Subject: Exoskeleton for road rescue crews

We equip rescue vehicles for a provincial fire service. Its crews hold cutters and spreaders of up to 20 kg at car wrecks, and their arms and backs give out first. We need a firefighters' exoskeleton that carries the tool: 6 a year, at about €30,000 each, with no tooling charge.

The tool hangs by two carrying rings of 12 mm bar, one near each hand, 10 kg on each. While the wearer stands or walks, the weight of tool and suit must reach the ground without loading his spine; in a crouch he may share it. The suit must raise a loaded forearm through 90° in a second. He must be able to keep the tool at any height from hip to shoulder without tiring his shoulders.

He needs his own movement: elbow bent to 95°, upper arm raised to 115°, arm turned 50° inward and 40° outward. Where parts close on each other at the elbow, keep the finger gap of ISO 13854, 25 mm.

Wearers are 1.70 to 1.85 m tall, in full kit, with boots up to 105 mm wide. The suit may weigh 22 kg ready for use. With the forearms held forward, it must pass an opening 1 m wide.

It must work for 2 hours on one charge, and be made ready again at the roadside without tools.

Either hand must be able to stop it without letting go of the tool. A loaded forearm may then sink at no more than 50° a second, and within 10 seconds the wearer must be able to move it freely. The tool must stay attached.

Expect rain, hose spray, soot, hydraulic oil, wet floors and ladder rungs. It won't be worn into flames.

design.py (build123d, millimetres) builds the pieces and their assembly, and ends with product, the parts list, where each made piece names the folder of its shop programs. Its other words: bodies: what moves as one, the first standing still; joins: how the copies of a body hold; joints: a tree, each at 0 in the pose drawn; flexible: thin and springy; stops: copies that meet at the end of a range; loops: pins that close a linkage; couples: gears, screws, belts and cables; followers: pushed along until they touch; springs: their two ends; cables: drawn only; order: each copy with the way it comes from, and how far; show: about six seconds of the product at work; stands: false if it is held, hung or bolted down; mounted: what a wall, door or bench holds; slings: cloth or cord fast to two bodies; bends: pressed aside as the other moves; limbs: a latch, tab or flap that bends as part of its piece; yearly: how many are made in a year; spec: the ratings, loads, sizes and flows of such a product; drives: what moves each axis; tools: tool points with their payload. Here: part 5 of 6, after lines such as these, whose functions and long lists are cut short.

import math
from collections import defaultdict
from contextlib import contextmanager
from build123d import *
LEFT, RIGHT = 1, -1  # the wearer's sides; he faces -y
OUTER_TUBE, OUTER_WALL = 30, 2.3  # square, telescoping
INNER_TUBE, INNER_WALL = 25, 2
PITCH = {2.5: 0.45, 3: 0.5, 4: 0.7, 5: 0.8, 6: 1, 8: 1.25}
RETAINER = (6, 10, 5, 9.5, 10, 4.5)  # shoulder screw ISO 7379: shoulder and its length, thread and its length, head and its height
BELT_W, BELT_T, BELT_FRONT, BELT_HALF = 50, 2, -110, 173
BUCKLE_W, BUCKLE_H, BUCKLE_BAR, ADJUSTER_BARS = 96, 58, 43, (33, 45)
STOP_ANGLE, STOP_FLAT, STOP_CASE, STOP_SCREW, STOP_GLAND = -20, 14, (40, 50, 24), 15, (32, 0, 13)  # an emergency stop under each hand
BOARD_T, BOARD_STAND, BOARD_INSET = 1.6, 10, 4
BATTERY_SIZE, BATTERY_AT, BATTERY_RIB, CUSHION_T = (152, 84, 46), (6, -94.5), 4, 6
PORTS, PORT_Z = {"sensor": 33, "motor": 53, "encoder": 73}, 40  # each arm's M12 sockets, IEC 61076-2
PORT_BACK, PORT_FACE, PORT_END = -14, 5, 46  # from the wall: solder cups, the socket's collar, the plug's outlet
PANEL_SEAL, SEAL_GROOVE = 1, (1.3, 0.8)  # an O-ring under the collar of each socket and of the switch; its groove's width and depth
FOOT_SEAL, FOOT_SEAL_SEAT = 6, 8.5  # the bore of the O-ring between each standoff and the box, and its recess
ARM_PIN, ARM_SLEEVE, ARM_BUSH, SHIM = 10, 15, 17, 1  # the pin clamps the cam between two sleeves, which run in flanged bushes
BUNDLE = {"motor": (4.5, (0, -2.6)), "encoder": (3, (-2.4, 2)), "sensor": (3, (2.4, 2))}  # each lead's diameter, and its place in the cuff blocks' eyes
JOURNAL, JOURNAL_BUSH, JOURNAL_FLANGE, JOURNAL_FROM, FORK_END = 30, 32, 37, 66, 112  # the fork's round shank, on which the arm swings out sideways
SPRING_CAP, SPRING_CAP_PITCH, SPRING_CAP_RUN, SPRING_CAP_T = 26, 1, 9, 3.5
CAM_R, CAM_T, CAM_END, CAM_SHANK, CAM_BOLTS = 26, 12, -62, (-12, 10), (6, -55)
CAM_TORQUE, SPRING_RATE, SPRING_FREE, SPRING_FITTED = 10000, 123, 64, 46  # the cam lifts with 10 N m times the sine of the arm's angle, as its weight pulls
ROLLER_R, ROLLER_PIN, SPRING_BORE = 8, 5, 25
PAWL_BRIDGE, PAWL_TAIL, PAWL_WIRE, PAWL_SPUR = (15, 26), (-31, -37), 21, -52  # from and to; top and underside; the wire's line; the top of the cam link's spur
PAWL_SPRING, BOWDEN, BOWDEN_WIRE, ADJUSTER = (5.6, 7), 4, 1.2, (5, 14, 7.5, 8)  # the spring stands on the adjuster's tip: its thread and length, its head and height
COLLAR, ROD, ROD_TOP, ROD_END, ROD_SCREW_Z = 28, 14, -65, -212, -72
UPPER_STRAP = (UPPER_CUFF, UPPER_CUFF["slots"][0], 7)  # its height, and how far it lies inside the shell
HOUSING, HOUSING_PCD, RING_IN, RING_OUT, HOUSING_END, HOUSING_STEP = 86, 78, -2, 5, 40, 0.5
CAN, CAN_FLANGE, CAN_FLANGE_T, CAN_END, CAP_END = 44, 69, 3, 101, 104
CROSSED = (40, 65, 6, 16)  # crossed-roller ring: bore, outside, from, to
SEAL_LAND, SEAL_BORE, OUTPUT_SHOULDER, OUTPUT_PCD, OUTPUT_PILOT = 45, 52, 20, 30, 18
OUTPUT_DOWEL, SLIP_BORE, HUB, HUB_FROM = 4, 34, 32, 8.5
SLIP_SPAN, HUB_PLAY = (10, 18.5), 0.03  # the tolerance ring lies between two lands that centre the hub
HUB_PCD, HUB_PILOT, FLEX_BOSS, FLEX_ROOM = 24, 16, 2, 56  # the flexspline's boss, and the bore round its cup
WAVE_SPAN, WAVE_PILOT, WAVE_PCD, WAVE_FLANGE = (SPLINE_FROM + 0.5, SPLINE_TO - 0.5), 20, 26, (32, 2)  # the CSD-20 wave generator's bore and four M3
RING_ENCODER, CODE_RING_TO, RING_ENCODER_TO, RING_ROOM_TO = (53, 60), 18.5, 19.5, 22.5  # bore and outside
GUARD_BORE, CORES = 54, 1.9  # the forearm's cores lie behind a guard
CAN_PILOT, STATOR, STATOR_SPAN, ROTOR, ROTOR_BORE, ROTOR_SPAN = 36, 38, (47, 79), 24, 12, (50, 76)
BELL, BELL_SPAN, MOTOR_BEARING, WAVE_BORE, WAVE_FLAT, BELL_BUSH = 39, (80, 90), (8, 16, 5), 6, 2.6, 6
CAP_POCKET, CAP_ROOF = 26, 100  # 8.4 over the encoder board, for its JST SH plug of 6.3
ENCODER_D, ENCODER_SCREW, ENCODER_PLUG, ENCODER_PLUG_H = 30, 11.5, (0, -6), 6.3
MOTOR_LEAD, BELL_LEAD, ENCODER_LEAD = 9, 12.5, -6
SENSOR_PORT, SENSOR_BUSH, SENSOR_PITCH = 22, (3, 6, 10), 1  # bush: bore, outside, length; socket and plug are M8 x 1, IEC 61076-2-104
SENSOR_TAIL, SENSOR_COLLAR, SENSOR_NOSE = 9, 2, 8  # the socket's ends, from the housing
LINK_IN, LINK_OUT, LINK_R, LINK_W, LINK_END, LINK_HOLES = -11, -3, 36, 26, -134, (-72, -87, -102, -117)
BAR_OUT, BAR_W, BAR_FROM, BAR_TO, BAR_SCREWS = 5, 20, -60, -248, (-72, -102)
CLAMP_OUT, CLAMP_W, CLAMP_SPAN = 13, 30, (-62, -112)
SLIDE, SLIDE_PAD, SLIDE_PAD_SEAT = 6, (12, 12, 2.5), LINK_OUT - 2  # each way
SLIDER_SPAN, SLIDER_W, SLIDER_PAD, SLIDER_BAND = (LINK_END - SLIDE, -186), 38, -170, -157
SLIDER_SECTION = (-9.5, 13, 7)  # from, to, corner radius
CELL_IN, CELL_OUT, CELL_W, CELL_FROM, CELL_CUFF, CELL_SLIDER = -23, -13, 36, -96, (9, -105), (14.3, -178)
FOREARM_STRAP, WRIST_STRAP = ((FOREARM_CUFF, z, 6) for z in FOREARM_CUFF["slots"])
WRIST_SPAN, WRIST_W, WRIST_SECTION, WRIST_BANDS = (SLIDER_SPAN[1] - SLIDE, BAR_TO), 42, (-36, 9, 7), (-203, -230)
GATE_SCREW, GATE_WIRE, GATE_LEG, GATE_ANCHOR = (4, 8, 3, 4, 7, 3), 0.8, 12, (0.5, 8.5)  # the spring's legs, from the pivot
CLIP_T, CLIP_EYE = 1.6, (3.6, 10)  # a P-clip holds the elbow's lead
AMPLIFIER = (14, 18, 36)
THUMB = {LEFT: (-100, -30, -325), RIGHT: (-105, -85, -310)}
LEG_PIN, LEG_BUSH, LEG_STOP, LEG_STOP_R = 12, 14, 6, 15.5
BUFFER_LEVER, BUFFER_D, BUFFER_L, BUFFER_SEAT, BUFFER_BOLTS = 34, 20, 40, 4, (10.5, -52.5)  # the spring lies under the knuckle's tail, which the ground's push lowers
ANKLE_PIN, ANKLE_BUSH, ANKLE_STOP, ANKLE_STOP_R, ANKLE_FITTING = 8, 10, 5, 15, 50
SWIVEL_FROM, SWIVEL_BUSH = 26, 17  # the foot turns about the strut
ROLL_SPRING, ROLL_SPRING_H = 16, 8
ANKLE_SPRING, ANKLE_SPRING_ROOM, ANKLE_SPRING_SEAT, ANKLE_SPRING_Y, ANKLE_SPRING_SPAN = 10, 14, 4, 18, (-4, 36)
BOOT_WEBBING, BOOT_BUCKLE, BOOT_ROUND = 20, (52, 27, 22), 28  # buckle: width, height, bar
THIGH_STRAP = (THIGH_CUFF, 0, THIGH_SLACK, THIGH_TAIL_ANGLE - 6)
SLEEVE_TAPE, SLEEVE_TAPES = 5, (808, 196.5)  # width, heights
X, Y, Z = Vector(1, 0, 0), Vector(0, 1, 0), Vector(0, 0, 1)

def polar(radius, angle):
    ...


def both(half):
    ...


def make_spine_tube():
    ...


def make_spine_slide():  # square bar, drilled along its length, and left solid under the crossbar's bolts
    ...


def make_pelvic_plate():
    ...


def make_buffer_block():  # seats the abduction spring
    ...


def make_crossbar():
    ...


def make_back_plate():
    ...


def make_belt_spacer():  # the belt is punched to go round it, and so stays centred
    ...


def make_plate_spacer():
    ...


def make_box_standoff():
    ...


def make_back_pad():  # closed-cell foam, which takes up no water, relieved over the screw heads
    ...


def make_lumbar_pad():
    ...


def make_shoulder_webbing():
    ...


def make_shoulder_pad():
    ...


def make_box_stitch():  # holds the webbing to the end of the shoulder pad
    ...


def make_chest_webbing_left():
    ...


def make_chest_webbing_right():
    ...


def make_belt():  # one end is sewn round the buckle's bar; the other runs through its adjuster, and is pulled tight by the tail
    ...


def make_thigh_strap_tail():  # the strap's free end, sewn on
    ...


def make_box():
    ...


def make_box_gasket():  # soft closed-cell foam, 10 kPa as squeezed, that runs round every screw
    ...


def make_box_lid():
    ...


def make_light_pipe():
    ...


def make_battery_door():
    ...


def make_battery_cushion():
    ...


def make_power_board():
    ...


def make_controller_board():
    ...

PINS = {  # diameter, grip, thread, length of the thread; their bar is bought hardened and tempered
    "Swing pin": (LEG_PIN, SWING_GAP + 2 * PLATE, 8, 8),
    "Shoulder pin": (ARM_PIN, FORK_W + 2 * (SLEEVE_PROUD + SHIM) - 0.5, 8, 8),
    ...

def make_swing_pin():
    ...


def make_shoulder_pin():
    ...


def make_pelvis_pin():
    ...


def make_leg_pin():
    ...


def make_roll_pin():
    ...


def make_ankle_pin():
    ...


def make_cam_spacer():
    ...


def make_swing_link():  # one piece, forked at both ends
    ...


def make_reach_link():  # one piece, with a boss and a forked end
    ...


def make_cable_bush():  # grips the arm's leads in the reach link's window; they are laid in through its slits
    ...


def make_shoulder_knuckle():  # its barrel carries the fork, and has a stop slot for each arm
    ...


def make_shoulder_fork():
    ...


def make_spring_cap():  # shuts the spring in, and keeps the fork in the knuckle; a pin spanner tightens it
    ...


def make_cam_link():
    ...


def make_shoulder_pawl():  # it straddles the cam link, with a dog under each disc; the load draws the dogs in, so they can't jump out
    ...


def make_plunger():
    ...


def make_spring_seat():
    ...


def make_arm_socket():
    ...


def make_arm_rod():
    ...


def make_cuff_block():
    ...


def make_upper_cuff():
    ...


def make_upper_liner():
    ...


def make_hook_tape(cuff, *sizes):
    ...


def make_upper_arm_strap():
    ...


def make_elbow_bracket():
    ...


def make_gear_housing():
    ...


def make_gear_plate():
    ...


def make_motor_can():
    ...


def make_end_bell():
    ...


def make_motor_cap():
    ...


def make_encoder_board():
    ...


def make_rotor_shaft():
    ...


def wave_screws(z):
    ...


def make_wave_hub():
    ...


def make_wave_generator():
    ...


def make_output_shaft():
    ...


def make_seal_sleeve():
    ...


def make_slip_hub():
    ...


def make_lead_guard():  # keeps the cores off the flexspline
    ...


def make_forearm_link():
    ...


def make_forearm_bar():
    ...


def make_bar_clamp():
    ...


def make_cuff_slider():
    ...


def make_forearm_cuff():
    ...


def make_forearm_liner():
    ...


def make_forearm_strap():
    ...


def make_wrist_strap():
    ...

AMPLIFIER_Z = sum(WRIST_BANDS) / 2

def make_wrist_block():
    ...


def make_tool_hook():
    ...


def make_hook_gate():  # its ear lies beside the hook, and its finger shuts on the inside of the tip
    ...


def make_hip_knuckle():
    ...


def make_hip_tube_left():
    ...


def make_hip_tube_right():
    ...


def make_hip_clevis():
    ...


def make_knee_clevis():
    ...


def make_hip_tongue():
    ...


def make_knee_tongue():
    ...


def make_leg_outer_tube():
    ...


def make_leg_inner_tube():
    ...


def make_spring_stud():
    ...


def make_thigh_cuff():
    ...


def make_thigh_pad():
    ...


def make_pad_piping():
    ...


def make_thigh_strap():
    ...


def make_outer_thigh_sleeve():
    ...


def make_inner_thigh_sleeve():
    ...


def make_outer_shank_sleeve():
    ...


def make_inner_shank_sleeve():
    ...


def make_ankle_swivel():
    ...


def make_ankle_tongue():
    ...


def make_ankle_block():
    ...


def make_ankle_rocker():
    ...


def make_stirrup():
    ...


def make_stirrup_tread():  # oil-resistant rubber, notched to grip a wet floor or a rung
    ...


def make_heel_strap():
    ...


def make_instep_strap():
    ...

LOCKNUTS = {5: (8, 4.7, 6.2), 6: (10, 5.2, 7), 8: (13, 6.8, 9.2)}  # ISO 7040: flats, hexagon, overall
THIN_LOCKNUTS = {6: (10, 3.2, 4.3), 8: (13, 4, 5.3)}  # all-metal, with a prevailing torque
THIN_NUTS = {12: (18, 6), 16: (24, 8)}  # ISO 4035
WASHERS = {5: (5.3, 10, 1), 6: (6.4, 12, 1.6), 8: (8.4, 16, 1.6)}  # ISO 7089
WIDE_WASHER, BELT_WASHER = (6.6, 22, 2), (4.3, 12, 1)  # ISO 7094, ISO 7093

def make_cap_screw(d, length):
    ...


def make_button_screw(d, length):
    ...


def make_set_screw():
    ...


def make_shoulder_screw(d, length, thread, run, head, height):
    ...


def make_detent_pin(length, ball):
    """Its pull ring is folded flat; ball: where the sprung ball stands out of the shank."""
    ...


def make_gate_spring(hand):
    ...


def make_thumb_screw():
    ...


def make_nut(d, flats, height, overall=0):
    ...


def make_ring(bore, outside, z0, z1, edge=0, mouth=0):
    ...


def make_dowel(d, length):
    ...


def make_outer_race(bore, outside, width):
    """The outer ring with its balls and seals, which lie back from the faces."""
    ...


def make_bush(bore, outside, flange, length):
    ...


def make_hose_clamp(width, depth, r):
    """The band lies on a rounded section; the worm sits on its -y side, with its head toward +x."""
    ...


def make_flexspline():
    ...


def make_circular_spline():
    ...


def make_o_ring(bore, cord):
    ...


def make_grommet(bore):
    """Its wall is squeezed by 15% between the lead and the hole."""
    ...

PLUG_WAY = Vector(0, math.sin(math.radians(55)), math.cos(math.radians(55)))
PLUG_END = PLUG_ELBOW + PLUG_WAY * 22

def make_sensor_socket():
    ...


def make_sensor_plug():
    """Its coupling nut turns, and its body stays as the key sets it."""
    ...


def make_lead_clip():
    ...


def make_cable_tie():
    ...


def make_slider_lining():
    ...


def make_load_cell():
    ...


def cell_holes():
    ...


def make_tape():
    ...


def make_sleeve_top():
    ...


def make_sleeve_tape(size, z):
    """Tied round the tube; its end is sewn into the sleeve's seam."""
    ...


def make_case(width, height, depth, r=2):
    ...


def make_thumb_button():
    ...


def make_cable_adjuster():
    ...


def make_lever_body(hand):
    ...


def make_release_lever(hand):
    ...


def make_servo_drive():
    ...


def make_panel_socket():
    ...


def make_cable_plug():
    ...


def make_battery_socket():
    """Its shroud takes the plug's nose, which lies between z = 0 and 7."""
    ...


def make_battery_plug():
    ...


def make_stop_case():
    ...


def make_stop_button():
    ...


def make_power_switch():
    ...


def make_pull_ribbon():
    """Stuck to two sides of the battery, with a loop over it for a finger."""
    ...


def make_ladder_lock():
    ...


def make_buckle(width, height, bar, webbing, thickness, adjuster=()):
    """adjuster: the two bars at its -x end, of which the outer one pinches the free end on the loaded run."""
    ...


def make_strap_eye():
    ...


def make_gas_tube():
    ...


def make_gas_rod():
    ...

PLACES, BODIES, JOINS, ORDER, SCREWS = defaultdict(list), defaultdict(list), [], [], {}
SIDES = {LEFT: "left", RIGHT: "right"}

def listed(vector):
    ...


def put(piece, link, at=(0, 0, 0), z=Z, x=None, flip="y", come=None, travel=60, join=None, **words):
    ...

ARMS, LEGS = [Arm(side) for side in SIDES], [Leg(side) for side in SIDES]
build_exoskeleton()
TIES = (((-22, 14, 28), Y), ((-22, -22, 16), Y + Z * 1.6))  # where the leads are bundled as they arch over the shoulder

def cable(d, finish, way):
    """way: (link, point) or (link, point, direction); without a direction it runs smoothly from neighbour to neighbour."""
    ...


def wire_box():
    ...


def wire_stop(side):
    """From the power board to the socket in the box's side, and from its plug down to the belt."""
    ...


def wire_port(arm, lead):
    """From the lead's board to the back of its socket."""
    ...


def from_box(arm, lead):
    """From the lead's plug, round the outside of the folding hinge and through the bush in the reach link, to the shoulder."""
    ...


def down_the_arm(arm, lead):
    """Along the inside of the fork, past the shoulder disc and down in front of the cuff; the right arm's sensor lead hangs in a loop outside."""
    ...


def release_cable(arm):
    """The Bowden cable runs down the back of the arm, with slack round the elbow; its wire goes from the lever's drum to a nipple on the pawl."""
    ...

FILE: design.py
def wire_arm(arm):
    drive, forearm, black = arm.drive, arm.forearm, "black rubber"
    for lead in PORTS:
        wire_port(arm, lead)
    way = lambda lead: from_box(arm, lead) + down_the_arm(arm, lead)
    over_the_gear = lambda x: [(drive, (x / 2 - 29, 62, 6)), (drive, (x - 4, 50, HOUSING_END + 3))]
    cable(BUNDLE["motor"][0], black, way("motor") + over_the_gear(0) + [(drive, (0, MOTOR_LEAD + 28, CAP_END + 2), Z), (drive, (0, MOTOR_LEAD + 14, CAP_END + 16), -Y),
          (drive, (0, MOTOR_LEAD, CAP_END + 2), -Z), (drive, (0, MOTOR_LEAD, CAP_ROOF), -Z), (drive, (0, BELL_LEAD, BELL_SPAN[1] - 1), -Z), (drive, (0, BELL_LEAD, STATOR_SPAN[1]), -Z)])
    hangs = [(drive, (32, 4, 70)), (drive, (22, -40, 68)), (drive, (12, -62, 84)), (drive, (4, -30, CAP_END + 10))] if arm.side == LEFT else [(drive, (14, 24, 92)), (drive, (10, 8, CAP_END + 14))]
    cable(BUNDLE["encoder"][0], black, way("encoder") + over_the_gear(8) + hangs + [(drive, (0, ENCODER_LEAD, CAP_END + 2), -Z), (drive, (*ENCODER_PLUG, BELL_SPAN[1] + BOARD_T + ENCODER_PLUG_H), -Z)])
    encoder = (0, (FLEX_ROOM + RING_ENCODER[1]) / 4, (RING_ENCODER_TO + RING_ROOM_TO) / 2)
    cable(BUNDLE["sensor"][0], black, way("sensor") + [(arm.elbow, (4, -28, 80))] * (arm.side == LEFT) + [(drive, (0, HOUSING / 2 + 12, SENSOR_PORT), -Y), (drive, (0, HOUSING / 2 - SENSOR_BUSH[2], SENSOR_PORT), -Y), (drive, encoder)])
    round_the_gear = [(drive, (*polar(encoder[1], angle), encoder[2])) for angle in range(70, -71, -20)]  # the forearm's six cores
    cable(CORES, black, [(drive, encoder, X), *round_the_gear, (drive, (0, SENSOR_TAIL - HOUSING / 2, SENSOR_PORT - 0.5), -Y - X / 5)])
    plug = arm.elbow.then(Plane((SENSOR_PORT, 0, -HOUSING / 2), x_dir=Y, z_dir=-Z).location)
    port = lambda y, z, direction: (forearm, (LINK_OUT - AMPLIFIER[0] / 2, y, AMPLIFIER_Z + z), direction)
    edge, inside = WRIST_W / 2 + 1, AMPLIFIER[1] / 2
    clip = lambda z: (forearm, (CLAMP_OUT + CLIP_EYE[0], CLIP_EYE[1], BAR_SCREWS[1] + z), -Z)
    loop = [(arm.elbow, (60, 8, -76)), (arm.elbow, (60, 32, -88)), (arm.elbow, (36, 36, -96)), (forearm, (24, 38, -60))]
    cable(3, black, [(plug, PLUG_END, PLUG_WAY), *loop, clip(6), clip(-6), (forearm, (4, 36, -146)), (forearm, (-8, 40, -196)), port(edge, 0, -Y), port(inside, 0, -Y)])
    cable(2.5, black, [(arm.slider, (CELL_IN + 5, -CELL_W / 2, -168), -Y), (arm.slider, (CELL_IN + 7, -38, -182)), (forearm, (-10, -36, -204)), port(-edge, 3, Y), port(-inside, 3, Y)])
    thumb = forearm.then(Plane(THUMB[arm.side], x_dir=-X - Z, z_dir=-Y).location)
    for core in both(0.7):
        cable(1.4, "#c9d2cc rubber", [port(-inside, core - 3, -Y), port(-edge, core - 3, -Y), (forearm, (core - 30, -38, -234)), (forearm, (core - 66, THUMB[arm.side][1] / 2 - 27, -275)), (thumb, (-11, core, 2.5), X)])
    put("Thumb button", thumb, x=X, come=Z, travel=20)
    for at, way in TIES:
        put("Cable tie", arm.fork, at, way, X.cross(way), in_place="tied")


wire_box()
for each in ARMS:
    wire_arm(each)
    release_cable(each)
    wire_stop(each.side)


def copies(name, piece):
    return [place * piece for place in PLACES[name]]


if __name__ == "__main__":
    assembly = Compound(children=[
        *copies("Pelvic plate", make_pelvic_plate()),  # Pelvic plate
        *copies("Buffer block", make_buffer_block()),  # Buffer block
        *copies("Crossbar", make_crossbar()),  # Crossbar
        *copies("Swing link", make_swing_link()),  # Swing link
        *copies("Reach link", make_reach_link()),  # Reach link
        *copies("Elbow bracket", make_elbow_bracket()),  # Elbow bracket
        *copies("Forearm link", make_forearm_link()),  # Forearm link
        *copies("Forearm bar", make_forearm_bar()),  # Forearm bar
        *copies("Bar clamp", make_bar_clamp()),  # Bar clamp
        *copies("Arm rod", make_arm_rod()),  # Arm rod
        *copies("Knee clevis", make_knee_clevis()),  # Knee clevis
        *copies("Knee tongue", make_knee_tongue()),  # Knee tongue
        *copies("Shoulder knuckle", make_shoulder_knuckle()),  # Shoulder knuckle
        *copies("Shoulder fork", make_shoulder_fork()),  # Shoulder fork
        *copies("Spring cap", make_spring_cap()),  # Spring cap
        *copies("Arm socket", make_arm_socket()),  # Arm socket
        *copies("Hip knuckle", make_hip_knuckle()),  # Hip knuckle
        *copies("Hip clevis", make_hip_clevis()),  # Hip clevis
        *copies("Hip tongue", make_hip_tongue()),  # Hip tongue
        *copies("Ankle tongue", make_ankle_tongue()),  # Ankle tongue
        *copies("Ankle block", make_ankle_block()),  # Ankle block
        *copies("Ankle rocker", make_ankle_rocker()),  # Ankle rocker
        *copies("Spine tube", make_spine_tube()),  # Spine tube
        *copies("Spine slide", make_spine_slide()),  # Spine slide

        *copies("Leg inner tube", make_leg_inner_tube()),  # Leg inner tube
        *copies("Plate spacer", make_plate_spacer()),  # Plate spacer
        *copies("Belt spacer", make_belt_spacer()),  # Belt spacer
        *copies("Box standoff", make_box_standoff()),  # Box standoff
        *copies("Gear housing", make_gear_housing()),  # Gear housing
        *copies("Gear end plate", make_gear_plate()),  # Gear end plate
        *copies("Motor can", make_motor_can()),  # Motor can
        *copies("Motor end bell", make_end_bell()),  # Motor end bell
        *copies("Motor cap", make_motor_cap()),  # Motor cap
        *copies("Leg outer tube", make_leg_outer_tube()),  # Leg outer tube
        *copies("Hip tube left", make_hip_tube_left()),  # Hip tube left
        *copies("Hip tube right", make_hip_tube_right()),  # Hip tube right
        *copies("Back plate", make_back_plate()),  # Back plate
        *copies("Box lid", make_box_lid()),  # Box lid
        *copies("Battery door", make_battery_door()),  # Battery door
        *copies("Swing pin", make_swing_pin()),  # Swing pin
        *copies("Shoulder pin", make_shoulder_pin()),  # Shoulder pin
        *copies("Pelvis pin", make_pelvis_pin()),  # Pelvis pin
        *copies("Leg pin", make_leg_pin()),  # Leg pin
        *copies("Roll pin", make_roll_pin()),  # Roll pin
        *copies("Ankle pin", make_ankle_pin()),  # Ankle pin
        *copies("Cam spacer", make_cam_spacer()),  # Cam spacer
        *copies("Spring seat", make_spring_seat()),  # Spring seat
        *copies("Spring stud", make_spring_stud()),  # Spring stud
        *copies("Slip hub", make_slip_hub()),  # Slip hub
        *copies("Rotor shaft", make_rotor_shaft()),  # Rotor shaft
        *copies("Output shaft", make_output_shaft()),  # Output shaft
        *copies("Seal sleeve", make_seal_sleeve()),  # Seal sleeve
        *copies("Tool hook", make_tool_hook()),  # Tool hook
        *copies("Stirrup", make_stirrup()),  # Stirrup
        *copies("Cam link", make_cam_link()),  # Cam link
        *copies("Shoulder pawl", make_shoulder_pawl()),  # Shoulder pawl
        *copies("Plunger", make_plunger()),  # Plunger
        *copies("Electronics box", make_box()),  # Electronics box
        *copies("Wrist block", make_wrist_block()),  # Wrist block
        *copies("Cuff block", make_cuff_block()),  # Cuff block
        *copies("Cuff slider", make_cuff_slider()),  # Cuff slider
        *copies("Thigh cuff", make_thigh_cuff()),  # Thigh cuff
        *copies("Upper arm cuff", make_upper_cuff()),  # Upper arm cuff
        *copies("Forearm cuff", make_forearm_cuff()),  # Forearm cuff
        *copies("Back pad", make_back_pad()),  # Back pad
        *copies("Lumbar pad", make_lumbar_pad()),  # Lumbar pad
        *copies("Thigh pad", make_thigh_pad()),  # Thigh pad
        *copies("Pad piping", make_pad_piping()),  # Pad piping
        *copies("Waist belt", make_belt()),  # Waist belt
        *copies("Chest webbing left", make_chest_webbing_left()),  # Chest webbing left
        *copies("Chest webbing right", make_chest_webbing_right()),  # Chest webbing right
        *copies("Thigh strap", make_thigh_strap()),  # Thigh strap
        *copies("Thigh strap tail", make_thigh_strap_tail()),  # Thigh strap tail
        *copies("Upper arm strap", make_upper_arm_strap()),  # Upper arm strap
        *copies("Forearm strap", make_forearm_strap()),  # Forearm strap
        *copies("Wrist strap", make_wrist_strap()),  # Wrist strap
        *copies("Heel strap", make_heel_strap()),  # Heel strap
        *copies("Instep strap", make_instep_strap()),  # Instep strap
        *copies("Shoulder webbing", make_shoulder_webbing()),  # Shoulder webbing
        *copies("Shoulder pad", make_shoulder_pad()),  # Shoulder pad
        *copies("Box stitch", make_box_stitch()),  # Box stitch
        *copies("Outer thigh sleeve", make_outer_thigh_sleeve()),  # Outer thigh sleeve
        *copies("Inner thigh sleeve", make_inner_thigh_sleeve()),  # Inner thigh sleeve
        *copies("Outer shank sleeve", make_outer_shank_sleeve()),  # Outer shank sleeve
        *copies("Inner shank sleeve", make_inner_shank_sleeve()),  # Inner shank sleeve
        *copies("Upper arm liner", make_upper_liner()),  # Upper arm liner
        *copies("Forearm liner", make_forearm_liner()),  # Forearm liner
        *copies("Battery cushion", make_battery_cushion()),  # Battery cushion
        *copies("Box gasket", make_box_gasket()),  # Box gasket
        *copies("Cable bush", make_cable_bush()),  # Cable bush
        *copies("Stirrup tread", make_stirrup_tread()),  # Stirrup tread
        *copies("Power board", make_power_board()),  # Power board
        *copies("Controller board", make_controller_board()),  # Controller board
        *copies("Encoder board", make_encoder_board()),  # Encoder board
        *copies("Hook gate", make_hook_gate()),  # Hook gate
        *copies("Ankle swivel", make_ankle_swivel()),  # Ankle swivel
        *copies("Wave hub", make_wave_hub()),  # Wave hub
        *copies("Lead guard", make_lead_guard()),  # Lead guard
        *copies("Motor bearing outer ring", make_outer_race(10.8, *MOTOR_BEARING[1:])),  # Motor bearing outer ring
        *copies("Motor bearing inner ring", make_ring(MOTOR_BEARING[0], 10.6, 0, MOTOR_BEARING[2], mouth=0.2)),  # Motor bearing inner ring
        *copies("Output bearing outer ring", make_ring(52.4, *CROSSED[1:], 0.5)),  # Output bearing outer ring
        *copies("Output bearing inner ring", make_ring(CROSSED[0], 52.2, *CROSSED[2:], mouth=0.5)),  # Output bearing inner ring
        *copies("Circular spline", make_circular_spline()),  # Circular spline
        *copies("Flexspline", make_flexspline()),  # Flexspline
        *copies("Wave generator", make_wave_generator()),  # Wave generator
        *copies("Motor stator", make_ring(ROTOR + 0.8, STATOR - 0.04, *STATOR_SPAN, 0.3)),  # Motor stator
        *copies("Motor rotor", make_ring(ROTOR_BORE, ROTOR, *ROTOR_SPAN, 0.3, 0.3)),  # Motor rotor
        *copies("Encoder magnet", make_ring(0, 6, 0, 2.5, 0.15)),  # Encoder magnet
        *copies("Encoder ring", make_ring(SEAL_LAND, RING_ENCODER[0] - 1, CROSSED[3] + 0.4, CODE_RING_TO)),  # Encoder ring
        *copies("Output encoder", make_ring(RING_ENCODER[0], RING_ENCODER[1] - 0.04, CROSSED[3] + 0.5, RING_ENCODER_TO)),  # Output encoder
        *copies("Tolerance ring", make_ring(HUB, SLIP_BORE, SLIP_SPAN[0] + 0.25, SLIP_SPAN[1] - 0.25)),  # Tolerance ring
        *copies("Lip seal", make_ring(SEAL_LAND, SEAL_BORE, 0, 4, 0.4)),  # Lip seal
        *copies("O-ring", make_o_ring(36, 1.5)),  # O-ring
        *copies("Socket seal", make_o_ring(12, PANEL_SEAL)),  # Socket seal
        *copies("Switch seal", make_o_ring(16, PANEL_SEAL)),  # Switch seal
        *copies("Standoff seal", make_o_ring(FOOT_SEAL, PANEL_SEAL)),  # Standoff seal
        *copies("Motor grommet", make_grommet(4.5)),  # Motor grommet
        *copies("Encoder grommet", make_grommet(3)),  # Encoder grommet
        *copies("Lead bush", make_ring(4.6, BELL_BUSH - 0.06, *BELL_SPAN)),  # Lead bush
        *copies("Light pipe", make_light_pipe()),  # Light pipe
        *copies("Sensor bush", make_ring(SENSOR_BUSH[0], SENSOR_BUSH[1] - 0.04, 0, SENSOR_BUSH[2])),  # Sensor bush
        *copies("Sensor plug", make_sensor_plug()),  # Sensor plug
        *copies("Sensor socket", make_sensor_socket()),  # Sensor socket
        *copies("Lead clip", make_lead_clip()),  # Lead clip
        *copies("Cable tie", make_cable_tie()),  # Cable tie
        *copies("Load cell", make_load_cell()),  # Load cell
        *copies("Load cell amplifier", make_case(*AMPLIFIER[1:], AMPLIFIER[0])),  # Load cell amplifier
        *copies("Thumb button", make_thumb_button()),  # Thumb button
        *copies("Lever body left", make_lever_body(LEFT)),  # Lever body left
        *copies("Release lever left", make_release_lever(LEFT)),  # Release lever left
        *copies("Lever body right", make_lever_body(RIGHT)),  # Lever body right
        *copies("Release lever right", make_release_lever(RIGHT)),  # Release lever right
        *copies("Tape wrap", make_tape()),  # Tape wrap
        *copies("Upper arm hook tape", make_hook_tape(*UPPER_STRAP)),  # Upper arm hook tape
        *copies("Forearm hook tape", make_hook_tape(*FOREARM_STRAP)),  # Forearm hook tape
        *copies("Wrist hook tape", make_hook_tape(*WRIST_STRAP)),  # Wrist hook tape
        *copies("Thigh hook tape", make_hook_tape(*THIGH_STRAP)),  # Thigh hook tape
        *copies("Thigh sleeve tape", make_sleeve_tape(OUTER_TUBE, SLEEVE_TAPES[0])),  # Thigh sleeve tape
        *copies("Shank sleeve tape", make_sleeve_tape(INNER_TUBE, SLEEVE_TAPES[1])),  # Shank sleeve tape
        *copies("Sleeve top", make_sleeve_top()),  # Sleeve top
        *copies("Arm hose clamp", make_hose_clamp(COLLAR, COLLAR, COLLAR / 2)),  # Arm hose clamp
        *copies("Slider hose clamp", make_hose_clamp(SLIDER_W, SLIDER_SECTION[1] - SLIDER_SECTION[0], SLIDER_SECTION[2])),  # Slider hose clamp
        *copies("Wrist hose clamp", make_hose_clamp(WRIST_W, WRIST_SECTION[1] - WRIST_SECTION[0], WRIST_SECTION[2])),  # Wrist hose clamp
        *copies("Shoulder spring", make_ring(12.5, SPRING_BORE - 0.6, 0, SPRING_FITTED)),  # Shoulder spring
        *copies("Pawl spring", make_ring(*PAWL_SPRING, 0, PAWL_TAIL[1] - PAWL_SPUR)),  # Pawl spring
        *copies("Cable adjuster", make_cable_adjuster()),  # Cable adjuster
        *copies("Gate spring left", make_gate_spring(LEFT)),  # Gate spring left
        *copies("Gate spring right", make_gate_spring(RIGHT)),  # Gate spring right
        *copies("Cam roller", make_ring(ROLLER_PIN + 0.02, 2 * ROLLER_R, *both(CAM_T / 2), 0.4)),  # Cam roller
        *copies("Shim", make_ring(ARM_PIN + 0.05, 24, 0, SHIM)),  # Shim
        *copies("Pivot bush", make_bush(ARM_SLEEVE, ARM_BUSH, 23, 9)),  # Pivot bush
        *copies("Swing bush", make_bush(LEG_PIN, LEG_BUSH, 20, 9)),  # Swing bush
        *copies("Barrel bush", make_bush(JOURNAL, JOURNAL_BUSH, JOURNAL_FLANGE, 12)),  # Barrel bush
        *copies("Leg bush", make_bush(LEG_PIN, LEG_BUSH, 20, 7)),  # Leg bush
        *copies("Pelvis bush", make_bush(LEG_PIN, LEG_BUSH, 20, 12)),  # Pelvis bush
        *copies("Swivel bush", make_bush(LEG_PIN, LEG_BUSH, 20, SWIVEL_BUSH)),  # Swivel bush
        *copies("Roll bush", make_bush(ANKLE_PIN, ANKLE_BUSH, 15, 9.5)),  # Roll bush
        *copies("Rocker bush", make_bush(ANKLE_PIN, ANKLE_BUSH, 15, 5.5)),  # Rocker bush
        *copies("Gas spring tube", make_gas_tube()),  # Gas spring tube
        *copies("Gas spring rod", make_gas_rod()),  # Gas spring rod
        *copies("Hip spring", make_ring(0, BUFFER_D, 0, BUFFER_L + 0.5, 1)),  # Hip spring
        *copies("Ankle spring", make_ring(0, ANKLE_SPRING, 0, ANKLE_SPRING_SPAN[1] - ANKLE_SPRING_SPAN[0] + 0.5, 0.5)),  # Ankle spring
        *copies("Roll spring", make_ring(0, ROLL_SPRING, 0, ROLL_SPRING_H + 0.4, 0.5)),  # Roll spring
        *copies("Slide pad", make_case(*SLIDE_PAD, 1)),  # Slide pad
        *copies("Slider lining", make_slider_lining()),  # Slider lining
        *copies("Ladder lock", make_ladder_lock()),  # Ladder lock
        *copies("Belt buckle", make_buckle(BUCKLE_W, BUCKLE_H, BUCKLE_BAR, BELT_W, 10, ADJUSTER_BARS)),  # Belt buckle
        *copies("Boot buckle", make_buckle(*BOOT_BUCKLE, BOOT_WEBBING, 8)),  # Boot buckle
        *copies("Strap eye", make_strap_eye()),  # Strap eye
        *copies("Battery", make_case(*BATTERY_SIZE, 4)),  # Battery
        *copies("Pull ribbon", make_pull_ribbon()),  # Pull ribbon
        *copies("Servo drive", make_servo_drive()),  # Servo drive
        *copies("Stop button", make_stop_button()),  # Stop button
        *copies("Stop case", make_stop_case()),  # Stop case
        *copies("Power switch", make_power_switch()),  # Power switch
        *copies("Sensor lead socket", make_panel_socket()),  # Sensor lead socket
        *copies("Sensor lead plug", make_cable_plug()),  # Sensor lead plug
        *copies("Motor lead socket", make_panel_socket()),  # Motor lead socket
        *copies("Motor lead plug", make_cable_plug()),  # Motor lead plug
        *copies("Encoder lead socket", make_panel_socket()),  # Encoder lead socket
        *copies("Encoder lead plug", make_cable_plug()),  # Encoder lead plug
        *copies("Stop lead socket", make_panel_socket()),  # Stop lead socket
        *copies("Stop lead plug", make_cable_plug()),  # Stop lead plug
        *copies("Battery socket", make_battery_socket()),  # Battery socket
        *copies("Battery plug", make_battery_plug()),  # Battery plug
        *copies("Thumb screw", make_thumb_screw()),  # Thumb screw
        *copies("Preload screw", make_set_screw()),  # Preload screw
        *copies("Retaining screw", make_shoulder_screw(*RETAINER)),  # Retaining screw
        *copies("Gate screw", make_shoulder_screw(*GATE_SCREW)),  # Gate screw
        *copies("Length pin", make_detent_pin(OUTER_TUBE + 6, OUTER_TUBE + 1.3)),  # Length pin
        *copies("Insert M3", make_ring(3, 4, -5, 0)),  # Insert M3
        *copies("Insert M4", make_ring(4, 5, -6, 0)),  # Insert M4
        *copies("Locknut M5", make_nut(5, *LOCKNUTS[5])),  # Locknut M5
        *copies("Locknut M6", make_nut(6, *LOCKNUTS[6])),  # Locknut M6
        *copies("Locknut M8", make_nut(8, *LOCKNUTS[8])),  # Locknut M8
        *copies("Thin locknut M6", make_nut(6, *THIN_LOCKNUTS[6])),  # Thin locknut M6
        *copies("Thin locknut M8", make_nut(8, *THIN_LOCKNUTS[8])),  # Thin locknut M8
        *copies("Thin nut M12", make_nut(12, *THIN_NUTS[12])),  # Thin nut M12
        *copies("Thin nut M16", make_nut(16, *THIN_NUTS[16])),  # Thin nut M16
        *copies("Wide washer M6", make_ring(*WIDE_WASHER[:2], 0, WIDE_WASHER[2])),  # Wide washer M6
        *copies("Wide washer M4", make_ring(*BELT_WASHER[:2], 0, BELT_WASHER[2])),  # Wide washer M4
        *copies("Washer M5", make_ring(*WASHERS[5][:2], 0, WASHERS[5][2])),  # Washer M5
        *copies("Washer M6", make_ring(*WASHERS[6][:2], 0, WASHERS[6][2])),  # Washer M6
        *copies("Washer M8", make_ring(*WASHERS[8][:2], 0, WASHERS[8][2])),  # Washer M8
        *copies("Dowel 4x12", make_dowel(4, 12)),  # Dowel 4x12
        *copies("Dowel 5x12", make_dowel(5, 12)),  # Dowel 5x12
        *copies("Dowel 5x22", make_dowel(5, 22)),  # Dowel 5x22
        *copies("Dowel 5x28", make_dowel(5, 28)),  # Dowel 5x28
        *copies("Dowel 5x50", make_dowel(5, 50)),  # Dowel 5x50
        *copies("Dowel 6x30", make_dowel(6, 30)),  # Dowel 6x30
        *copies("Dowel 6x40", make_dowel(6, 40)),  # Dowel 6x40
        *copies("Button screw M2.5x8", make_button_screw(2.5, 8)),  # Button screw M2.5x8
        *copies("Button screw M3x6", make_button_screw(3, 6)),  # Button screw M3x6
        *copies("Button screw M3x8", make_button_screw(3, 8)),  # Button screw M3x8
        *copies("Button screw M3x18", make_button_screw(3, 18)),  # Button screw M3x18
        *copies("Button screw M4x8", make_button_screw(4, 8)),  # Button screw M4x8
        *copies("Button screw M4x10", make_button_screw(4, 10)),  # Button screw M4x10
        *copies("Button screw M4x12", make_button_screw(4, 12)),  # Button screw M4x12
        *copies("Button screw M4x14", make_button_screw(4, 14)),  # Button screw M4x14
        *copies("Button screw M4x16", make_button_screw(4, 16)),  # Button screw M4x16
        *copies("Button screw M4x35", make_button_screw(4, 35)),  # Button screw M4x35
        *copies("Button screw M4x40", make_button_screw(4, 40)),  # Button screw M4x40
        *copies("Button screw M5x10", make_button_screw(5, 10)),  # Button screw M5x10
        *copies("Button screw M5x12", make_button_screw(5, 12)),  # Button screw M5x12
        *copies("Button screw M5x16", make_button_screw(5, 16)),  # Button screw M5x16
        *copies("Button screw M5x25", make_button_screw(5, 25)),  # Button screw M5x25
        *copies("Button screw M5x30", make_button_screw(5, 30)),  # Button screw M5x30
        *copies("Button screw M5x35", make_button_screw(5, 35)),  # Button screw M5x35
        *copies("Button screw M5x40", make_button_screw(5, 40)),  # Button screw M5x40
        *copies("Button screw M5x50", make_button_screw(5, 50)),  # Button screw M5x50
        *copies("Button screw M6x20", make_button_screw(6, 20)),  # Button screw M6x20
        *copies("Button screw M6x40", make_button_screw(6, 40)),  # Button screw M6x40
        *copies("Button screw M6x50", make_button_screw(6, 50)),  # Button screw M6x50
        *copies("Button screw M6x55", make_button_screw(6, 55)),  # Button screw M6x55
        *copies("Button screw M6x60", make_button_screw(6, 60)),  # Button screw M6x60
        *copies("Cap screw M4x20", make_cap_screw(4, 20)),  # Cap screw M4x20
        *copies("Cap screw M5x22", make_cap_screw(5, 22)),  # Cap screw M5x22
        *copies("Cap screw M5x25", make_cap_screw(5, 25)),  # Cap screw M5x25
    ])

ALLOY, SECTION, SHEET, NYLON, CLOTH = "aluminium 7075-T6", "aluminium 6061-T6", "aluminium 5052-H32", "PA12", "fabric"
STAINLESS, TURNING, SHAFT = "stainless steel 304", "stainless steel 303", "stainless steel 420"
BRIGHT, DARK, BLACK, STEEL = "aluminium", "#33343c anodised", "#1b1b1e anodised", "stainless steel"
EMERGENCY_STOP = "enclosed latching emergency stop button, IP67, two normally closed contacts, 30 V 3 A"
RELEASE_LEVER = "remote lockout lever with two detents and a Bowden cable, 5 mm pull, "


def tapped(d, places, run):
    return [{"male": False, "d": d, "pitch": PITCH[d], "from": listed(Vector(at)), "to": listed(Vector(at) + run)} for at in places]


def pin_thread(name):
    _, grip, d, length = PINS[name]
    return [{"male": True, "d": d, "pitch": PITCH[d], "from": [0, 0, -grip], "to": [0, 0, -grip - length]}]


def port_threads(male, start, end):
    return [{"male": male, "d": 12, "pitch": 1, "from": [0, 0, start], "to": [0, 0, end]}]


def sensor_threads(male, *spans):
    return [{"male": male, "d": 8, "pitch": SENSOR_PITCH, "from": [0, 0, start], "to": [0, 0, end]} for start, end in spans]


def cap_thread(male, start, end, axis):
    return [{"male": male, "d": SPRING_CAP, "pitch": SPRING_CAP_PITCH, "from": listed(axis * start), "to": listed(axis * end)}]


def shoulder_thread(_, length, d, run, *head):
    return [{"male": True, "d": d, "pitch": PITCH[d], "from": [0, 0, -length], "to": [0, 0, -length - run]}]


def pair(moves):
    return {f"{side} {name}": value for side in SIDES.values() for name, value in moves.items()}


product = {
    "name": "Firefighters' rescue exoskeleton",
    "yearly": 6,
    "pieces": {
        "Pelvic plate": {"folder": "pelvic_plate", "material": ALLOY, "finish": BRIGHT},
        "Buffer block": {"folder": "buffer_block", "material": ALLOY, "finish": BRIGHT},
        "Crossbar": {"folder": "crossbar", "material": ALLOY, "finish": BRIGHT},
        "Swing link": {"folder": "swing_link", "material": ALLOY, "finish": BRIGHT},
        "Reach link": {"folder": "reach_link", "material": ALLOY, "finish": BRIGHT},
        "Elbow bracket": {"folder": "elbow_bracket", "material": ALLOY, "finish": BRIGHT},
        "Forearm link": {"folder": "forearm_link", "material": ALLOY, "finish": BRIGHT},
        "Forearm bar": {"folder": "forearm_bar", "material": ALLOY, "finish": BRIGHT},
        "Bar clamp": {"folder": "bar_clamp", "material": ALLOY, "finish": BRIGHT},
        "Arm rod": {"folder": "arm_rod", "material": ALLOY, "finish": BRIGHT},
        "Knee clevis": {"folder": "knee_clevis", "material": ALLOY, "finish": BRIGHT},
        "Knee tongue": {"folder": "knee_tongue", "material": ALLOY, "finish": BRIGHT},
        "Shoulder knuckle": {"folder": "shoulder_knuckle", "material": ALLOY, "finish": DARK},
        "Shoulder fork": {"folder": "shoulder_fork", "material": ALLOY, "finish": DARK, "threads": cap_thread(False, FORK_END, FORK_END - SPRING_CAP_RUN - 2, Y)},
        "Spring cap": {"folder": "spring_cap", "material": ALLOY, "finish": DARK, "threads": cap_thread(True, -2, -SPRING_CAP_RUN, Z)},
        "Arm socket": {"folder": "arm_socket", "material": ALLOY, "finish": DARK},
        "Hip knuckle": {"folder": "hip_knuckle", "material": ALLOY, "finish": DARK},
        "Hip clevis": {"folder": "hip_clevis", "material": ALLOY, "finish": DARK},
        "Hip tongue": {"folder": "hip_tongue", "material": ALLOY, "finish": DARK},
        "Ankle tongue": {"folder": "ankle_tongue", "material": ALLOY, "finish": DARK},
        "Ankle block": {"folder": "ankle_block", "material": ALLOY, "finish": DARK},
        "Ankle rocker": {"folder": "ankle_rocker", "material": ALLOY, "finish": DARK},
        "Spine tube": {"folder": "spine_tube", "material": SECTION, "finish": BRIGHT},
        "Spine slide": {"folder": "spine_slide", "material": SECTION, "finish": BRIGHT},
        "Leg inner tube": {"folder": "leg_inner_tube", "material": SECTION, "finish": BRIGHT},
        "Plate spacer": {"folder": "plate_spacer", "material": SECTION, "finish": BRIGHT},
        "Belt spacer": {"folder": "belt_spacer", "material": SECTION, "finish": BRIGHT},
        "Box standoff": {"folder": "box_standoff", "material": SECTION, "finish": BRIGHT},
        "Gear housing": {"folder": "gear_housing", "material": SECTION, "finish": BRIGHT},
        "Gear end plate": {"folder": "gear_plate", "material": SECTION, "finish": BRIGHT},
        "Motor can": {"folder": "motor_can", "material": SECTION, "finish": BRIGHT},
        "Motor end bell": {"folder": "end_bell", "material": SECTION, "finish": BRIGHT},
        "Motor cap": {"folder": "motor_cap", "material": SECTION, "finish": BRIGHT},
        "Leg outer tube": {"folder": "leg_outer_tube", "material": SECTION, "finish": BLACK},
        "Hip tube left": {"folder": "hip_tube_left", "material": SECTION, "finish": BLACK},
        "Hip tube right": {"folder": "hip_tube_right", "material": SECTION, "finish": BLACK},
        "Back plate": {"folder": "back_plate", "material": ALLOY, "finish": BLACK},
        "Box lid": {"folder": "box_lid", "material": SHEET, "finish": BLACK},
        "Battery door": {"folder": "battery_door", "material": SHEET, "finish": BLACK},
        "Swing pin": {"folder": "swing_pin", "material": SHAFT, "finish": STEEL, "threads": pin_thread("Swing pin")},
        "Shoulder pin": {"folder": "shoulder_pin", "material": SHAFT, "finish": STEEL, "threads": pin_thread("Shoulder pin")},
        "Pelvis pin": {"folder": "pelvis_pin", "material": SHAFT, "finish": STEEL, "threads": pin_thread("Pelvis pin")},
        "Leg pin": {"folder": "leg_pin", "material": SHAFT, "finish": STEEL, "threads": pin_thread("Leg pin")},
        "Roll pin": {"folder": "roll_pin", "material": SHAFT, "finish": STEEL, "threads": pin_thread("Roll pin")},
        "Ankle pin": {"folder": "ankle_pin", "material": SHAFT, "finish": STEEL, "threads": pin_thread("Ankle pin")},
        "Cam spacer": {"folder": "cam_spacer", "material": SHAFT, "finish": STEEL},
        "Spring seat": {"folder": "spring_seat", "material": TURNING, "finish": STEEL},
        "Spring stud": {"folder": "spring_stud", "material": TURNING, "finish": STEEL},
        "Slip hub": {"folder": "slip_hub", "material": TURNING, "finish": STEEL},
        "Rotor shaft": {"folder": "rotor_shaft", "material": TURNING, "finish": STEEL},
        "Output shaft": {"folder": "output_shaft", "material": SHAFT, "finish": STEEL},
        "Seal sleeve": {"folder": "seal_sleeve", "material": SHAFT, "finish": STEEL},
        "Tool hook": {"folder": "tool_hook", "material": STAINLESS, "finish": STEEL},
        "Stirrup": {"folder": "stirrup", "material": SHEET, "finish": BRIGHT},
        "Cam link": {"folder": "cam_link", "material": "wear steel 450 HB", "finish": "blackened steel"},
        "Shoulder pawl": {"folder": "shoulder_pawl", "material": "wear steel 450 HB", "finish": "blackened steel"},
        "Plunger": {"folder": "plunger", "material": "phosphor bronze", "finish": "phosphor bronze"},
        "Electronics box": {"folder": "box", "material": NYLON, "finish": "#1d1e22 plastic"},
        "Wrist block": {"folder": "wrist_block", "material": NYLON, "finish": "#1d1e22 plastic"},
        "Cuff block": {"folder": "cuff_block", "material": NYLON, "finish": "#3a3c44 plastic"},
        "Cuff slider": {"folder": "cuff_slider", "material": NYLON, "finish": "#3a3c44 plastic"},
        "Thigh cuff": {"folder": "thigh_cuff", "material": NYLON, "finish": "#2f3348 plastic"},
        "Upper arm cuff": {"folder": "upper_cuff", "material": NYLON, "finish": "#c9cbd0 plastic"},
        "Forearm cuff": {"folder": "forearm_cuff", "material": NYLON, "finish": "#c9cbd0 plastic"},
        "Back pad": {"folder": "back_pad", "material": "foam", "finish": "black foam"},
        "Lumbar pad": {"folder": "lumbar_pad", "material": "foam", "finish": "black foam"},
        "Thigh pad": {"folder": "thigh_pad", "material": CLOTH, "finish": "#17171b fabric"},
        "Pad piping": {"bought": "piping cord, 4 mm", "material": "fabric", "finish": "#34343c fabric"},
        "Waist belt": {"folder": "belt", "material": CLOTH, "finish": "#17171b fabric"},
        "Chest webbing left": {"folder": "chest_webbing_left", "material": CLOTH, "finish": "#17171b fabric"},
        "Chest webbing right": {"folder": "chest_webbing_right", "material": CLOTH, "finish": "#17171b fabric"},
        "Thigh strap": {"folder": "thigh_strap", "material": CLOTH, "finish": "#17171b fabric"},
        "Thigh strap tail": {"folder": "thigh_strap_tail", "material": CLOTH, "finish": "#17171b fabric"},
        "Upper arm strap": {"folder": "upper_arm_strap", "material": CLOTH, "finish": "#17171b fabric"},
        "Forearm strap": {"folder": "forearm_strap", "material": CLOTH, "finish": "#17171b fabric"},
        "Wrist strap": {"folder": "wrist_strap", "material": CLOTH, "finish": "#17171b fabric"},
        "Heel strap": {"folder": "heel_strap", "material": CLOTH, "finish": "#17171b fabric"},
        "Instep strap": {"folder": "instep_strap", "material": CLOTH, "finish": "#17171b fabric"},
        "Shoulder webbing": {"folder": "shoulder_webbing", "material": CLOTH, "finish": "#3d463f fabric"},
        "Shoulder pad": {"folder": "shoulder_pad", "material": CLOTH, "finish": "#515c4e fabric"},
        "Box stitch": {"bought": "bonded nylon sewing thread", "material": "fabric", "finish": "#20241e fabric"},
        "Outer thigh sleeve": {"folder": "outer_thigh_sleeve", "material": CLOTH, "finish": "#22243a fabric"},
        "Inner thigh sleeve": {"folder": "inner_thigh_sleeve", "material": CLOTH, "finish": "#22243a fabric"},
        "Outer shank sleeve": {"folder": "outer_shank_sleeve", "material": CLOTH, "finish": "#22243a fabric"},
        "Inner shank sleeve": {"folder": "inner_shank_sleeve", "material": CLOTH, "finish": "#22243a fabric"},
        "Upper arm liner": {"folder": "upper_liner", "material": "foam", "finish": "grey foam"},
        "Forearm liner": {"folder": "forearm_liner", "material": "foam", "finish": "grey foam"},
        "Battery cushion": {"folder": "battery_cushion", "material": "foam", "finish": "grey foam"},
        "Box gasket": {"folder": "box_gasket", "material": "foam", "finish": "black foam"},
        "Cable bush": {"folder": "cable_bush", "material": "rubber NBR", "finish": "black rubber"},
        "Stirrup tread": {"folder": "stirrup_tread", "material": "rubber NBR", "finish": "black rubber"},
        "Power board": {"folder": "power_board", "material": "FR4", "finish": "green plastic"},
        "Controller board": {"folder": "controller_board", "material": "FR4", "finish": "green plastic"},
        "Encoder board": {"folder": "encoder_board", "material": "FR4", "finish": "green plastic"},
        "Hook gate": {"folder": "hook_gate", "material": ALLOY, "finish": DARK},
        "Ankle swivel": {"folder": "ankle_swivel", "material": ALLOY, "finish": DARK},
        "Wave hub": {"folder": "wave_hub", "material": ALLOY, "finish": BRIGHT},
        "Lead guard": {"folder": "lead_guard", "material": NYLON, "finish": "white plastic"},
        "Motor bearing outer ring": {"bought": "BEARING 688"},
        "Motor bearing inner ring": {"bought": "BEARING 688"},
        "Output bearing outer ring": {"bought": "crossed roller bearing CRBH 4010 UU, 40 x 65 x 10", "material": "bearing steel 100Cr6", "finish": STEEL, "grams": 85},
        "Output bearing inner ring": {"bought": "crossed roller bearing CRBH 4010 UU, 40 x 65 x 10", "material": "bearing steel 100Cr6", "finish": STEEL, "grams": 65},
        "Circular spline": {"bought": "strain wave reducer CSD-20-160, 28 N m rated, 64 N m peak", "material": "alloy steel 42CrMo4", "finish": STEEL, "grams": 72},
        "Flexspline": {"bought": "strain wave reducer CSD-20-160, 28 N m rated, 64 N m peak", "material": "alloy steel 42CrMo4", "finish": STEEL, "grams": 18},
        "Wave generator": {"bought": "strain wave reducer CSD-20-160, 28 N m rated, 64 N m peak", "material": "alloy steel 42CrMo4", "finish": STEEL, "grams": 40, "threads": tapped(3, wave_screws(WAVE_SPAN[0]), Z * (WAVE_SPAN[1] - WAVE_SPAN[0]))},
        "Motor stator": {"bought": "frameless brushless motor 38 x 32, 24 V 90 W, 0.27 N m, with thermistor", "material": "copper", "finish": "black plastic", "grams": 125},
        "Motor rotor": {"bought": "frameless brushless motor 38 x 32, 24 V 90 W, 0.27 N m, with thermistor", "material": "mild steel S235", "finish": STEEL, "grams": 62},
        "Encoder magnet": {"bought": "MAGNET 6x2.5"},
        "Encoder ring": {"bought": "magnetic code ring 45 x 52", "material": "stainless steel 420", "finish": "blackened steel", "grams": 6},
        "Output encoder": {"bought": "absolute ring encoder 60 x 53, 12 bit, 5 V, SPI at 3.3 V", "material": "FR4", "finish": "green plastic", "grams": 7},
        "Tolerance ring": {"bought": "tolerance ring 32 x 34 x 8, torque limiter slipping at 55 N m", "material": "spring steel", "finish": STEEL, "grams": 3},
        "Lip seal": {"bought": "shaft seal G 45 x 52 x 4", "material": "rubber NBR", "finish": "black rubber", "grams": 4},
        "O-ring": {"bought": "ORING 36x1.5"},
        "Socket seal": {"bought": "ORING 12x1"},
        "Switch seal": {"bought": "ORING 16x1"},
        "Standoff seal": {"bought": "ORING 6x1"},
        "Motor grommet": {"bought": "push-in cable grommet for a 7 mm hole, 4 long, 4.5 mm bore", "material": "rubber NBR", "finish": "black rubber", "grams": 0.4},
        "Encoder grommet": {"bought": "push-in cable grommet for a 7 mm hole, 4 long, 3 mm bore", "material": "rubber NBR", "finish": "black rubber", "grams": 0.3},
        "Lead bush": {"bought": "insulating cable bush 6 x 4.6 x 10", "material": "PA6", "finish": "white plastic", "grams": 0.1},
        "Light pipe": {"bought": "light pipe 3 mm, panel mount, 46 long", "material": "PC", "finish": "clear", "grams": 0.4},
        "Sensor bush": {"bought": "rubber cable sleeve 6 x 3 x 10", "material": "rubber NBR", "finish": "black rubber", "grams": 0.3},
        "Sensor plug": {"bought": "angled cable connector M8, 6 poles, keyed, with coupling nut", "material": "PA6", "finish": "black plastic", "grams": 9, "threads": sensor_threads(False, (SENSOR_COLLAR, SENSOR_NOSE + 0.5))},
        "Sensor socket": {"bought": "panel connector M8, 6 poles, keyed, with leads and seal", "material": "brass C360", "finish": "nickel", "grams": 5, "threads": sensor_threads(True, (0, -SENSOR_TAIL), (SENSOR_NOSE, SENSOR_COLLAR))},
        "Lead clip": {"bought": "rubber-lined P-clip for a 3 mm cable, M5", "material": STAINLESS, "finish": STEEL, "grams": 3},
        "Cable tie": {"bought": "cable tie, 2.5 mm", "material": "PA6", "finish": "white plastic", "flexible": True},
        "Load cell": {"bought": "single-point load cell 300 N, 90 x 36 x 10, with an overload stop for 1500 N", "material": SECTION, "finish": BRIGHT, "grams": 52, "threads": tapped(4, [(CELL_OUT, y, z) for y, z in cell_holes()], X * (CELL_IN - CELL_OUT))},
        "Load cell amplifier": {"bought": "potted load cell amplifier, 5 V, output 0.3 to 3.0 V, with a switch input", "material": "ABS", "finish": "black plastic", "grams": 12},

        "Thumb button": {"bought": "latching thumb stop button on a lead, one normally closed and one normally open contact, 30 V 1 A", "material": "ABS", "finish": "#c9d2cc plastic", "grams": 3},
        "Lever body left": {"bought": RELEASE_LEVER + "left hand", "material": "aluminium", "finish": BLACK, "grams": 12},
        "Release lever left": {"bought": RELEASE_LEVER + "left hand", "material": "aluminium", "finish": BLACK, "grams": 7},
        "Lever body right": {"bought": RELEASE_LEVER + "right hand", "material": "aluminium", "finish": BLACK, "grams": 12},
        "Release lever right": {"bought": RELEASE_LEVER + "right hand", "material": "aluminium", "finish": BLACK, "grams": 7},
        "Tape wrap": {"bought": "cloth duct tape, 34 mm", "material": "fabric", "finish": "#9fb0b4 plastic", "grams": 5, "flexible": True},
        "Upper arm hook tape": {"bought": "sew-on hook tape, 25 mm, 15 N/cm2 in shear", "material": "fabric", "finish": "black fabric", "flexible": True},
        "Forearm hook tape": {"bought": "sew-on hook tape, 20 mm, 15 N/cm2 in shear", "material": "fabric", "finish": "black fabric", "flexible": True},
        "Wrist hook tape": {"bought": "sew-on hook tape, 20 mm, 15 N/cm2 in shear", "material": "fabric", "finish": "black fabric", "flexible": True},
        "Thigh hook tape": {"bought": "sew-on hook tape, 25 mm, 15 N/cm2 in shear", "material": "fabric", "finish": "black fabric", "flexible": True},
        "Thigh sleeve tape": {"bought": "woven tie tape, 5 mm", "material": "fabric", "finish": "black fabric", "flexible": True},
        "Shank sleeve tape": {"bought": "woven tie tape, 5 mm", "material": "fabric", "finish": "black fabric", "flexible": True},
        "Sleeve top": {"bought": "gathered elastic band, 24 mm", "material": "fabric", "finish": "#22243a fabric", "flexible": True},
        "Arm hose clamp": {"bought": "worm-drive hose clamp DIN 3017, 20 to 32", "material": STAINLESS, "finish": STEEL, "grams": 17},
        "Slider hose clamp": {"bought": "worm-drive hose clamp DIN 3017, 25 to 40", "material": STAINLESS, "finish": STEEL, "grams": 18},
        "Wrist hose clamp": {"bought": "worm-drive hose clamp DIN 3017, 40 to 60", "material": STAINLESS, "finish": STEEL, "grams": 21},
        "Shoulder spring": {"bought": "die spring ISO 10243 red, 25 x 64 free, 123 N/mm", "material": "spring steel", "finish": "red paint", "grams": 72},
        "Pawl spring": {"bought": "compression spring, 0.7 wire, 7 x 21 free, 6 coils, 1.4 N/mm", "material": "spring steel", "finish": STEEL, "grams": 0.5},
        "Cable adjuster": {"bought": "Bowden cable adjuster M5 x 14", "material": "brass C360", "finish": "nickel", "grams": 3, "threads": [{"male": True, "d": ADJUSTER[0], "pitch": PITCH[5], "from": [0, 0, 0], "to": [0, 0, -ADJUSTER[1]]}]},
        "Gate spring left": {"bought": "torsion spring, left-hand, 0.8 wire, 4.5 coils of 5.6, fitted 40 degrees from free", "material": "spring steel", "finish": STEEL},
        "Gate spring right": {"bought": "torsion spring, right-hand, 0.8 wire, 4.5 coils of 5.6, fitted 40 degrees from free", "material": "spring steel", "finish": STEEL},
        "Cam roller": {"bought": "needle track roller NATR5, 5 x 16 x 12", "material": "bearing steel 100Cr6", "finish": STEEL, "grams": 14},
        "Shim": {"bought": "hardened thrust washer 10 x 24 x 1", "material": SHAFT, "finish": STEEL},
        "Pivot bush": {"bought": "flanged plain bush 15 x 17 x 9, PTFE-lined bronze", "material": "phosphor bronze", "finish": "phosphor bronze"},
        "Swing bush": {"bought": "flanged plain bush 12 x 14 x 9, PTFE-lined bronze", "material": "phosphor bronze", "finish": "phosphor bronze"},
        "Barrel bush": {"bought": "flanged plain bush 30 x 32 x 12, dry-running polymer", "material": "PA6-GF30", "finish": "#4a4c50 plastic"},
        "Leg bush": {"bought": "flanged plain bush 12 x 14 x 7, PTFE-lined bronze", "material": "phosphor bronze", "finish": "phosphor bronze"},
        "Pelvis bush": {"bought": "flanged plain bush 12 x 14 x 12, PTFE-lined bronze", "material": "phosphor bronze", "finish": "phosphor bronze"},
        "Swivel bush": {"bought": "flanged plain bush 12 x 14 x 17, PTFE-lined bronze", "material": "phosphor bronze", "finish": "phosphor bronze"},
        "Roll bush": {"bought": "flanged plain bush 8 x 10 x 9.5, PTFE-lined bronze", "material": "phosphor bronze", "finish": "phosphor bronze"},
        "Rocker bush": {"bought": "flanged plain bush 8 x 10 x 5.5, PTFE-lined bronze", "material": "phosphor bronze", "finish": "phosphor bronze"},
        "Gas spring tube": {"bought": "gas spring 6/15, 70 mm stroke, 400 N, damped in any position, with an oil chamber at its seal, for a million strokes", "material": "mild steel S235", "finish": "black paint", "grams": 70},
        "Gas spring rod": {"bought": "gas spring 6/15, 70 mm stroke, 400 N, damped in any position, with an oil chamber at its seal, for a million strokes", "material": "steel C45", "finish": "chrome", "grams": 35},
        "Hip spring": {"bought": "cellular polyurethane spring 20 x 40.5, 15 N/mm, for 65% travel", "material": "foam", "finish": "#c98a1e rubber", "grams": 6},
        "Ankle spring": {"bought": "polyurethane spring 10 x 40.5, 80 Shore A", "material": "rubber", "finish": "#c98a1e rubber", "grams": 4},
        "Roll spring": {"bought": "polyurethane spring 16 x 8.4, 90 Shore A", "material": "rubber", "finish": "#c98a1e rubber", "grams": 2},
        "Slide pad": {"bought": "felt friction pad, 12 x 12 x 2.5", "material": "felt", "finish": "grey felt", "grams": 0.2},
        "Slider lining": {"bought": "PTFE glide strip, 0.8 mm", "material": "PTFE", "finish": "white plastic", "flexible": True},
        "Ladder lock": {"bought": "ladder lock buckle for 25 mm webbing", "material": "acetal (POM)", "finish": "#34363f plastic", "grams": 5},
        "Belt buckle": {"bought": "side-release buckle for 50 mm webbing, with a ladder adjuster at one end", "material": "acetal (POM)", "finish": "black plastic", "grams": 38},
        "Boot buckle": {"bought": "side-release buckle for 20 mm webbing, adjustable at both ends", "material": "acetal (POM)", "finish": "black plastic", "grams": 7},
        "Strap eye": {"bought": "anchor plate for 20 mm webbing, M5", "material": STAINLESS, "finish": STEEL},
        "Battery": {"bought": "lithium-ion battery pack 7S2P, 25.2 V 9 Ah, 25 A, with protection board and thermistor", "material": "PVC", "finish": "#27508c plastic", "grams": 1150},
        "Pull ribbon": {"bought": "woven pull ribbon, 20 mm", "material": "fabric", "finish": "red fabric", "flexible": True},
        "Servo drive": {"bought": "brushless servo drive 50 V, 8 A rated, 30 A peak, CAN, with a safe torque off input", "material": "FR4", "finish": "#24452f plastic", "grams": 86},
        "Stop button": {"bought": EMERGENCY_STOP, "material": "PC", "finish": "red plastic", "grams": 8},
        "Stop case": {"bought": EMERGENCY_STOP, "material": "PC", "finish": "yellow plastic", "grams": 45, "threads": tapped(4, [(0, y, 0) for y in both(STOP_SCREW)], Z * 7)},
        "Power switch": {"bought": "latching push switch 16 mm, IP67, 30 V 3 A", "material": "aluminium", "finish": BLACK, "grams": 12, "threads": [{"male": True, "d": 16, "pitch": 1, "from": [0, 0, 0], "to": [0, 0, -14]}]},
        "Sensor lead socket": {"bought": "sealed panel connector M12, A-coded, 12 poles", "material": "brass C360", "finish": "nickel", "grams": 11, "threads": port_threads(True, PORT_FACE + 8, PORT_FACE) + port_threads(True, -10, 0)},
        "Sensor lead plug": {"bought": "moulded cable connector M12, A-coded, 12 poles", "material": "PA6", "finish": "black plastic", "grams": 12, "threads": port_threads(False, PORT_FACE, PORT_FACE + 8.5)},
        "Motor lead socket": {"bought": "sealed panel connector M12, L-coded, 5 poles, 16 A", "material": "brass C360", "finish": "nickel", "grams": 11, "threads": port_threads(True, PORT_FACE + 8, PORT_FACE) + port_threads(True, -10, 0)},
        "Motor lead plug": {"bought": "moulded cable connector M12, L-coded, 5 poles, 16 A", "material": "PA6", "finish": "black plastic", "grams": 12, "threads": port_threads(False, PORT_FACE, PORT_FACE + 8.5)},
        "Encoder lead socket": {"bought": "sealed panel connector M12, A-coded, 5 poles", "material": "brass C360", "finish": "nickel", "grams": 11, "threads": port_threads(True, PORT_FACE + 8, PORT_FACE) + port_threads(True, -10, 0)},
        "Encoder lead plug": {"bought": "moulded cable connector M12, A-coded, 5 poles", "material": "PA6", "finish": "black plastic", "grams": 12, "threads": port_threads(False, PORT_FACE, PORT_FACE + 8.5)},
        "Stop lead socket": {"bought": "sealed panel connector M12, B-coded, 4 poles", "material": "brass C360", "finish": "nickel", "grams": 11, "threads": port_threads(True, PORT_FACE + 8, PORT_FACE) + port_threads(True, -10, 0)},
        "Stop lead plug": {"bought": "moulded cable connector M12, B-coded, 4 poles", "material": "PA6", "finish": "black plastic", "grams": 12, "threads": port_threads(False, PORT_FACE, PORT_FACE + 8.5)},
        "Battery socket": {"bought": "connector XT60, fixed half, 2 poles, 30 A", "material": "PA6", "finish": "yellow plastic", "grams": 3.5},
        "Battery plug": {"bought": "connector XT60H, free half with a ribbed sheath, 2 poles, 30 A", "material": "PA6", "finish": "yellow plastic", "grams": 4.5},
        "Thumb screw": {"bought": "knurled thumb screw DIN 464, M4 x 10", "material": STAINLESS, "finish": STEEL, "grams": 9, "threads": [{"male": True, "d": 4, "pitch": 0.7, "from": [0, 0, 0], "to": [0, 0, -10]}]},
        "Preload screw": {"bought": "ISO4026 M8x20"},
        "Retaining screw": {"bought": "shoulder screw ISO 7379, 6 x 10, M5", "material": STAINLESS, "finish": STEEL, "threads": shoulder_thread(*RETAINER)},
        "Gate screw": {"bought": "shoulder screw 4 x 8, M3", "material": STAINLESS, "finish": STEEL, "threads": shoulder_thread(*GATE_SCREW)},
        "Length pin": {"bought": "ball detent pin with pull ring, 6 x 36", "material": SHAFT, "finish": STEEL},
        "Insert M3": {"bought": "INSERT M3x5"},
        "Insert M4": {"bought": "INSERT M4x6"},
        "Locknut M5": {"bought": "ISO7040 M5"},
        "Locknut M6": {"bought": "ISO7040 M6"},
        "Locknut M8": {"bought": "ISO7040 M8"},
        "Thin locknut M6": {"bought": "thin all-metal lock nut M6", "material": STAINLESS, "finish": STEEL, "threads": tapped(6, [(0, 0, 0)], Z * THIN_LOCKNUTS[6][2])},
        "Thin locknut M8": {"bought": "thin all-metal lock nut M8", "material": STAINLESS, "finish": STEEL, "threads": tapped(8, [(0, 0, 0)], Z * THIN_LOCKNUTS[8][2])},
        "Thin nut M12": {"bought": "ISO4035 M12x1"},
        "Thin nut M16": {"bought": "ISO4035 M16x1"},
        "Wide washer M6": {"bought": "washer ISO 7094, 6.6 x 22 x 2", "material": STAINLESS, "finish": STEEL},
        "Wide washer M4": {"bought": "washer ISO 7093, 4.3 x 12 x 1", "material": STAINLESS, "finish": STEEL},
        "Washer M5": {"bought": "ISO7089 M5"},
        "Washer M6": {"bought": "ISO7089 M6"},
        "Washer M8": {"bought": "ISO7089 M8"},
        "Dowel 4x12": {"bought": "hardened dowel pin ISO 8734, 4 x 12", "material": SHAFT, "finish": STEEL},
        "Dowel 5x12": {"bought": "hardened dowel pin ISO 8734, 5 x 12", "material": SHAFT, "finish": STEEL},
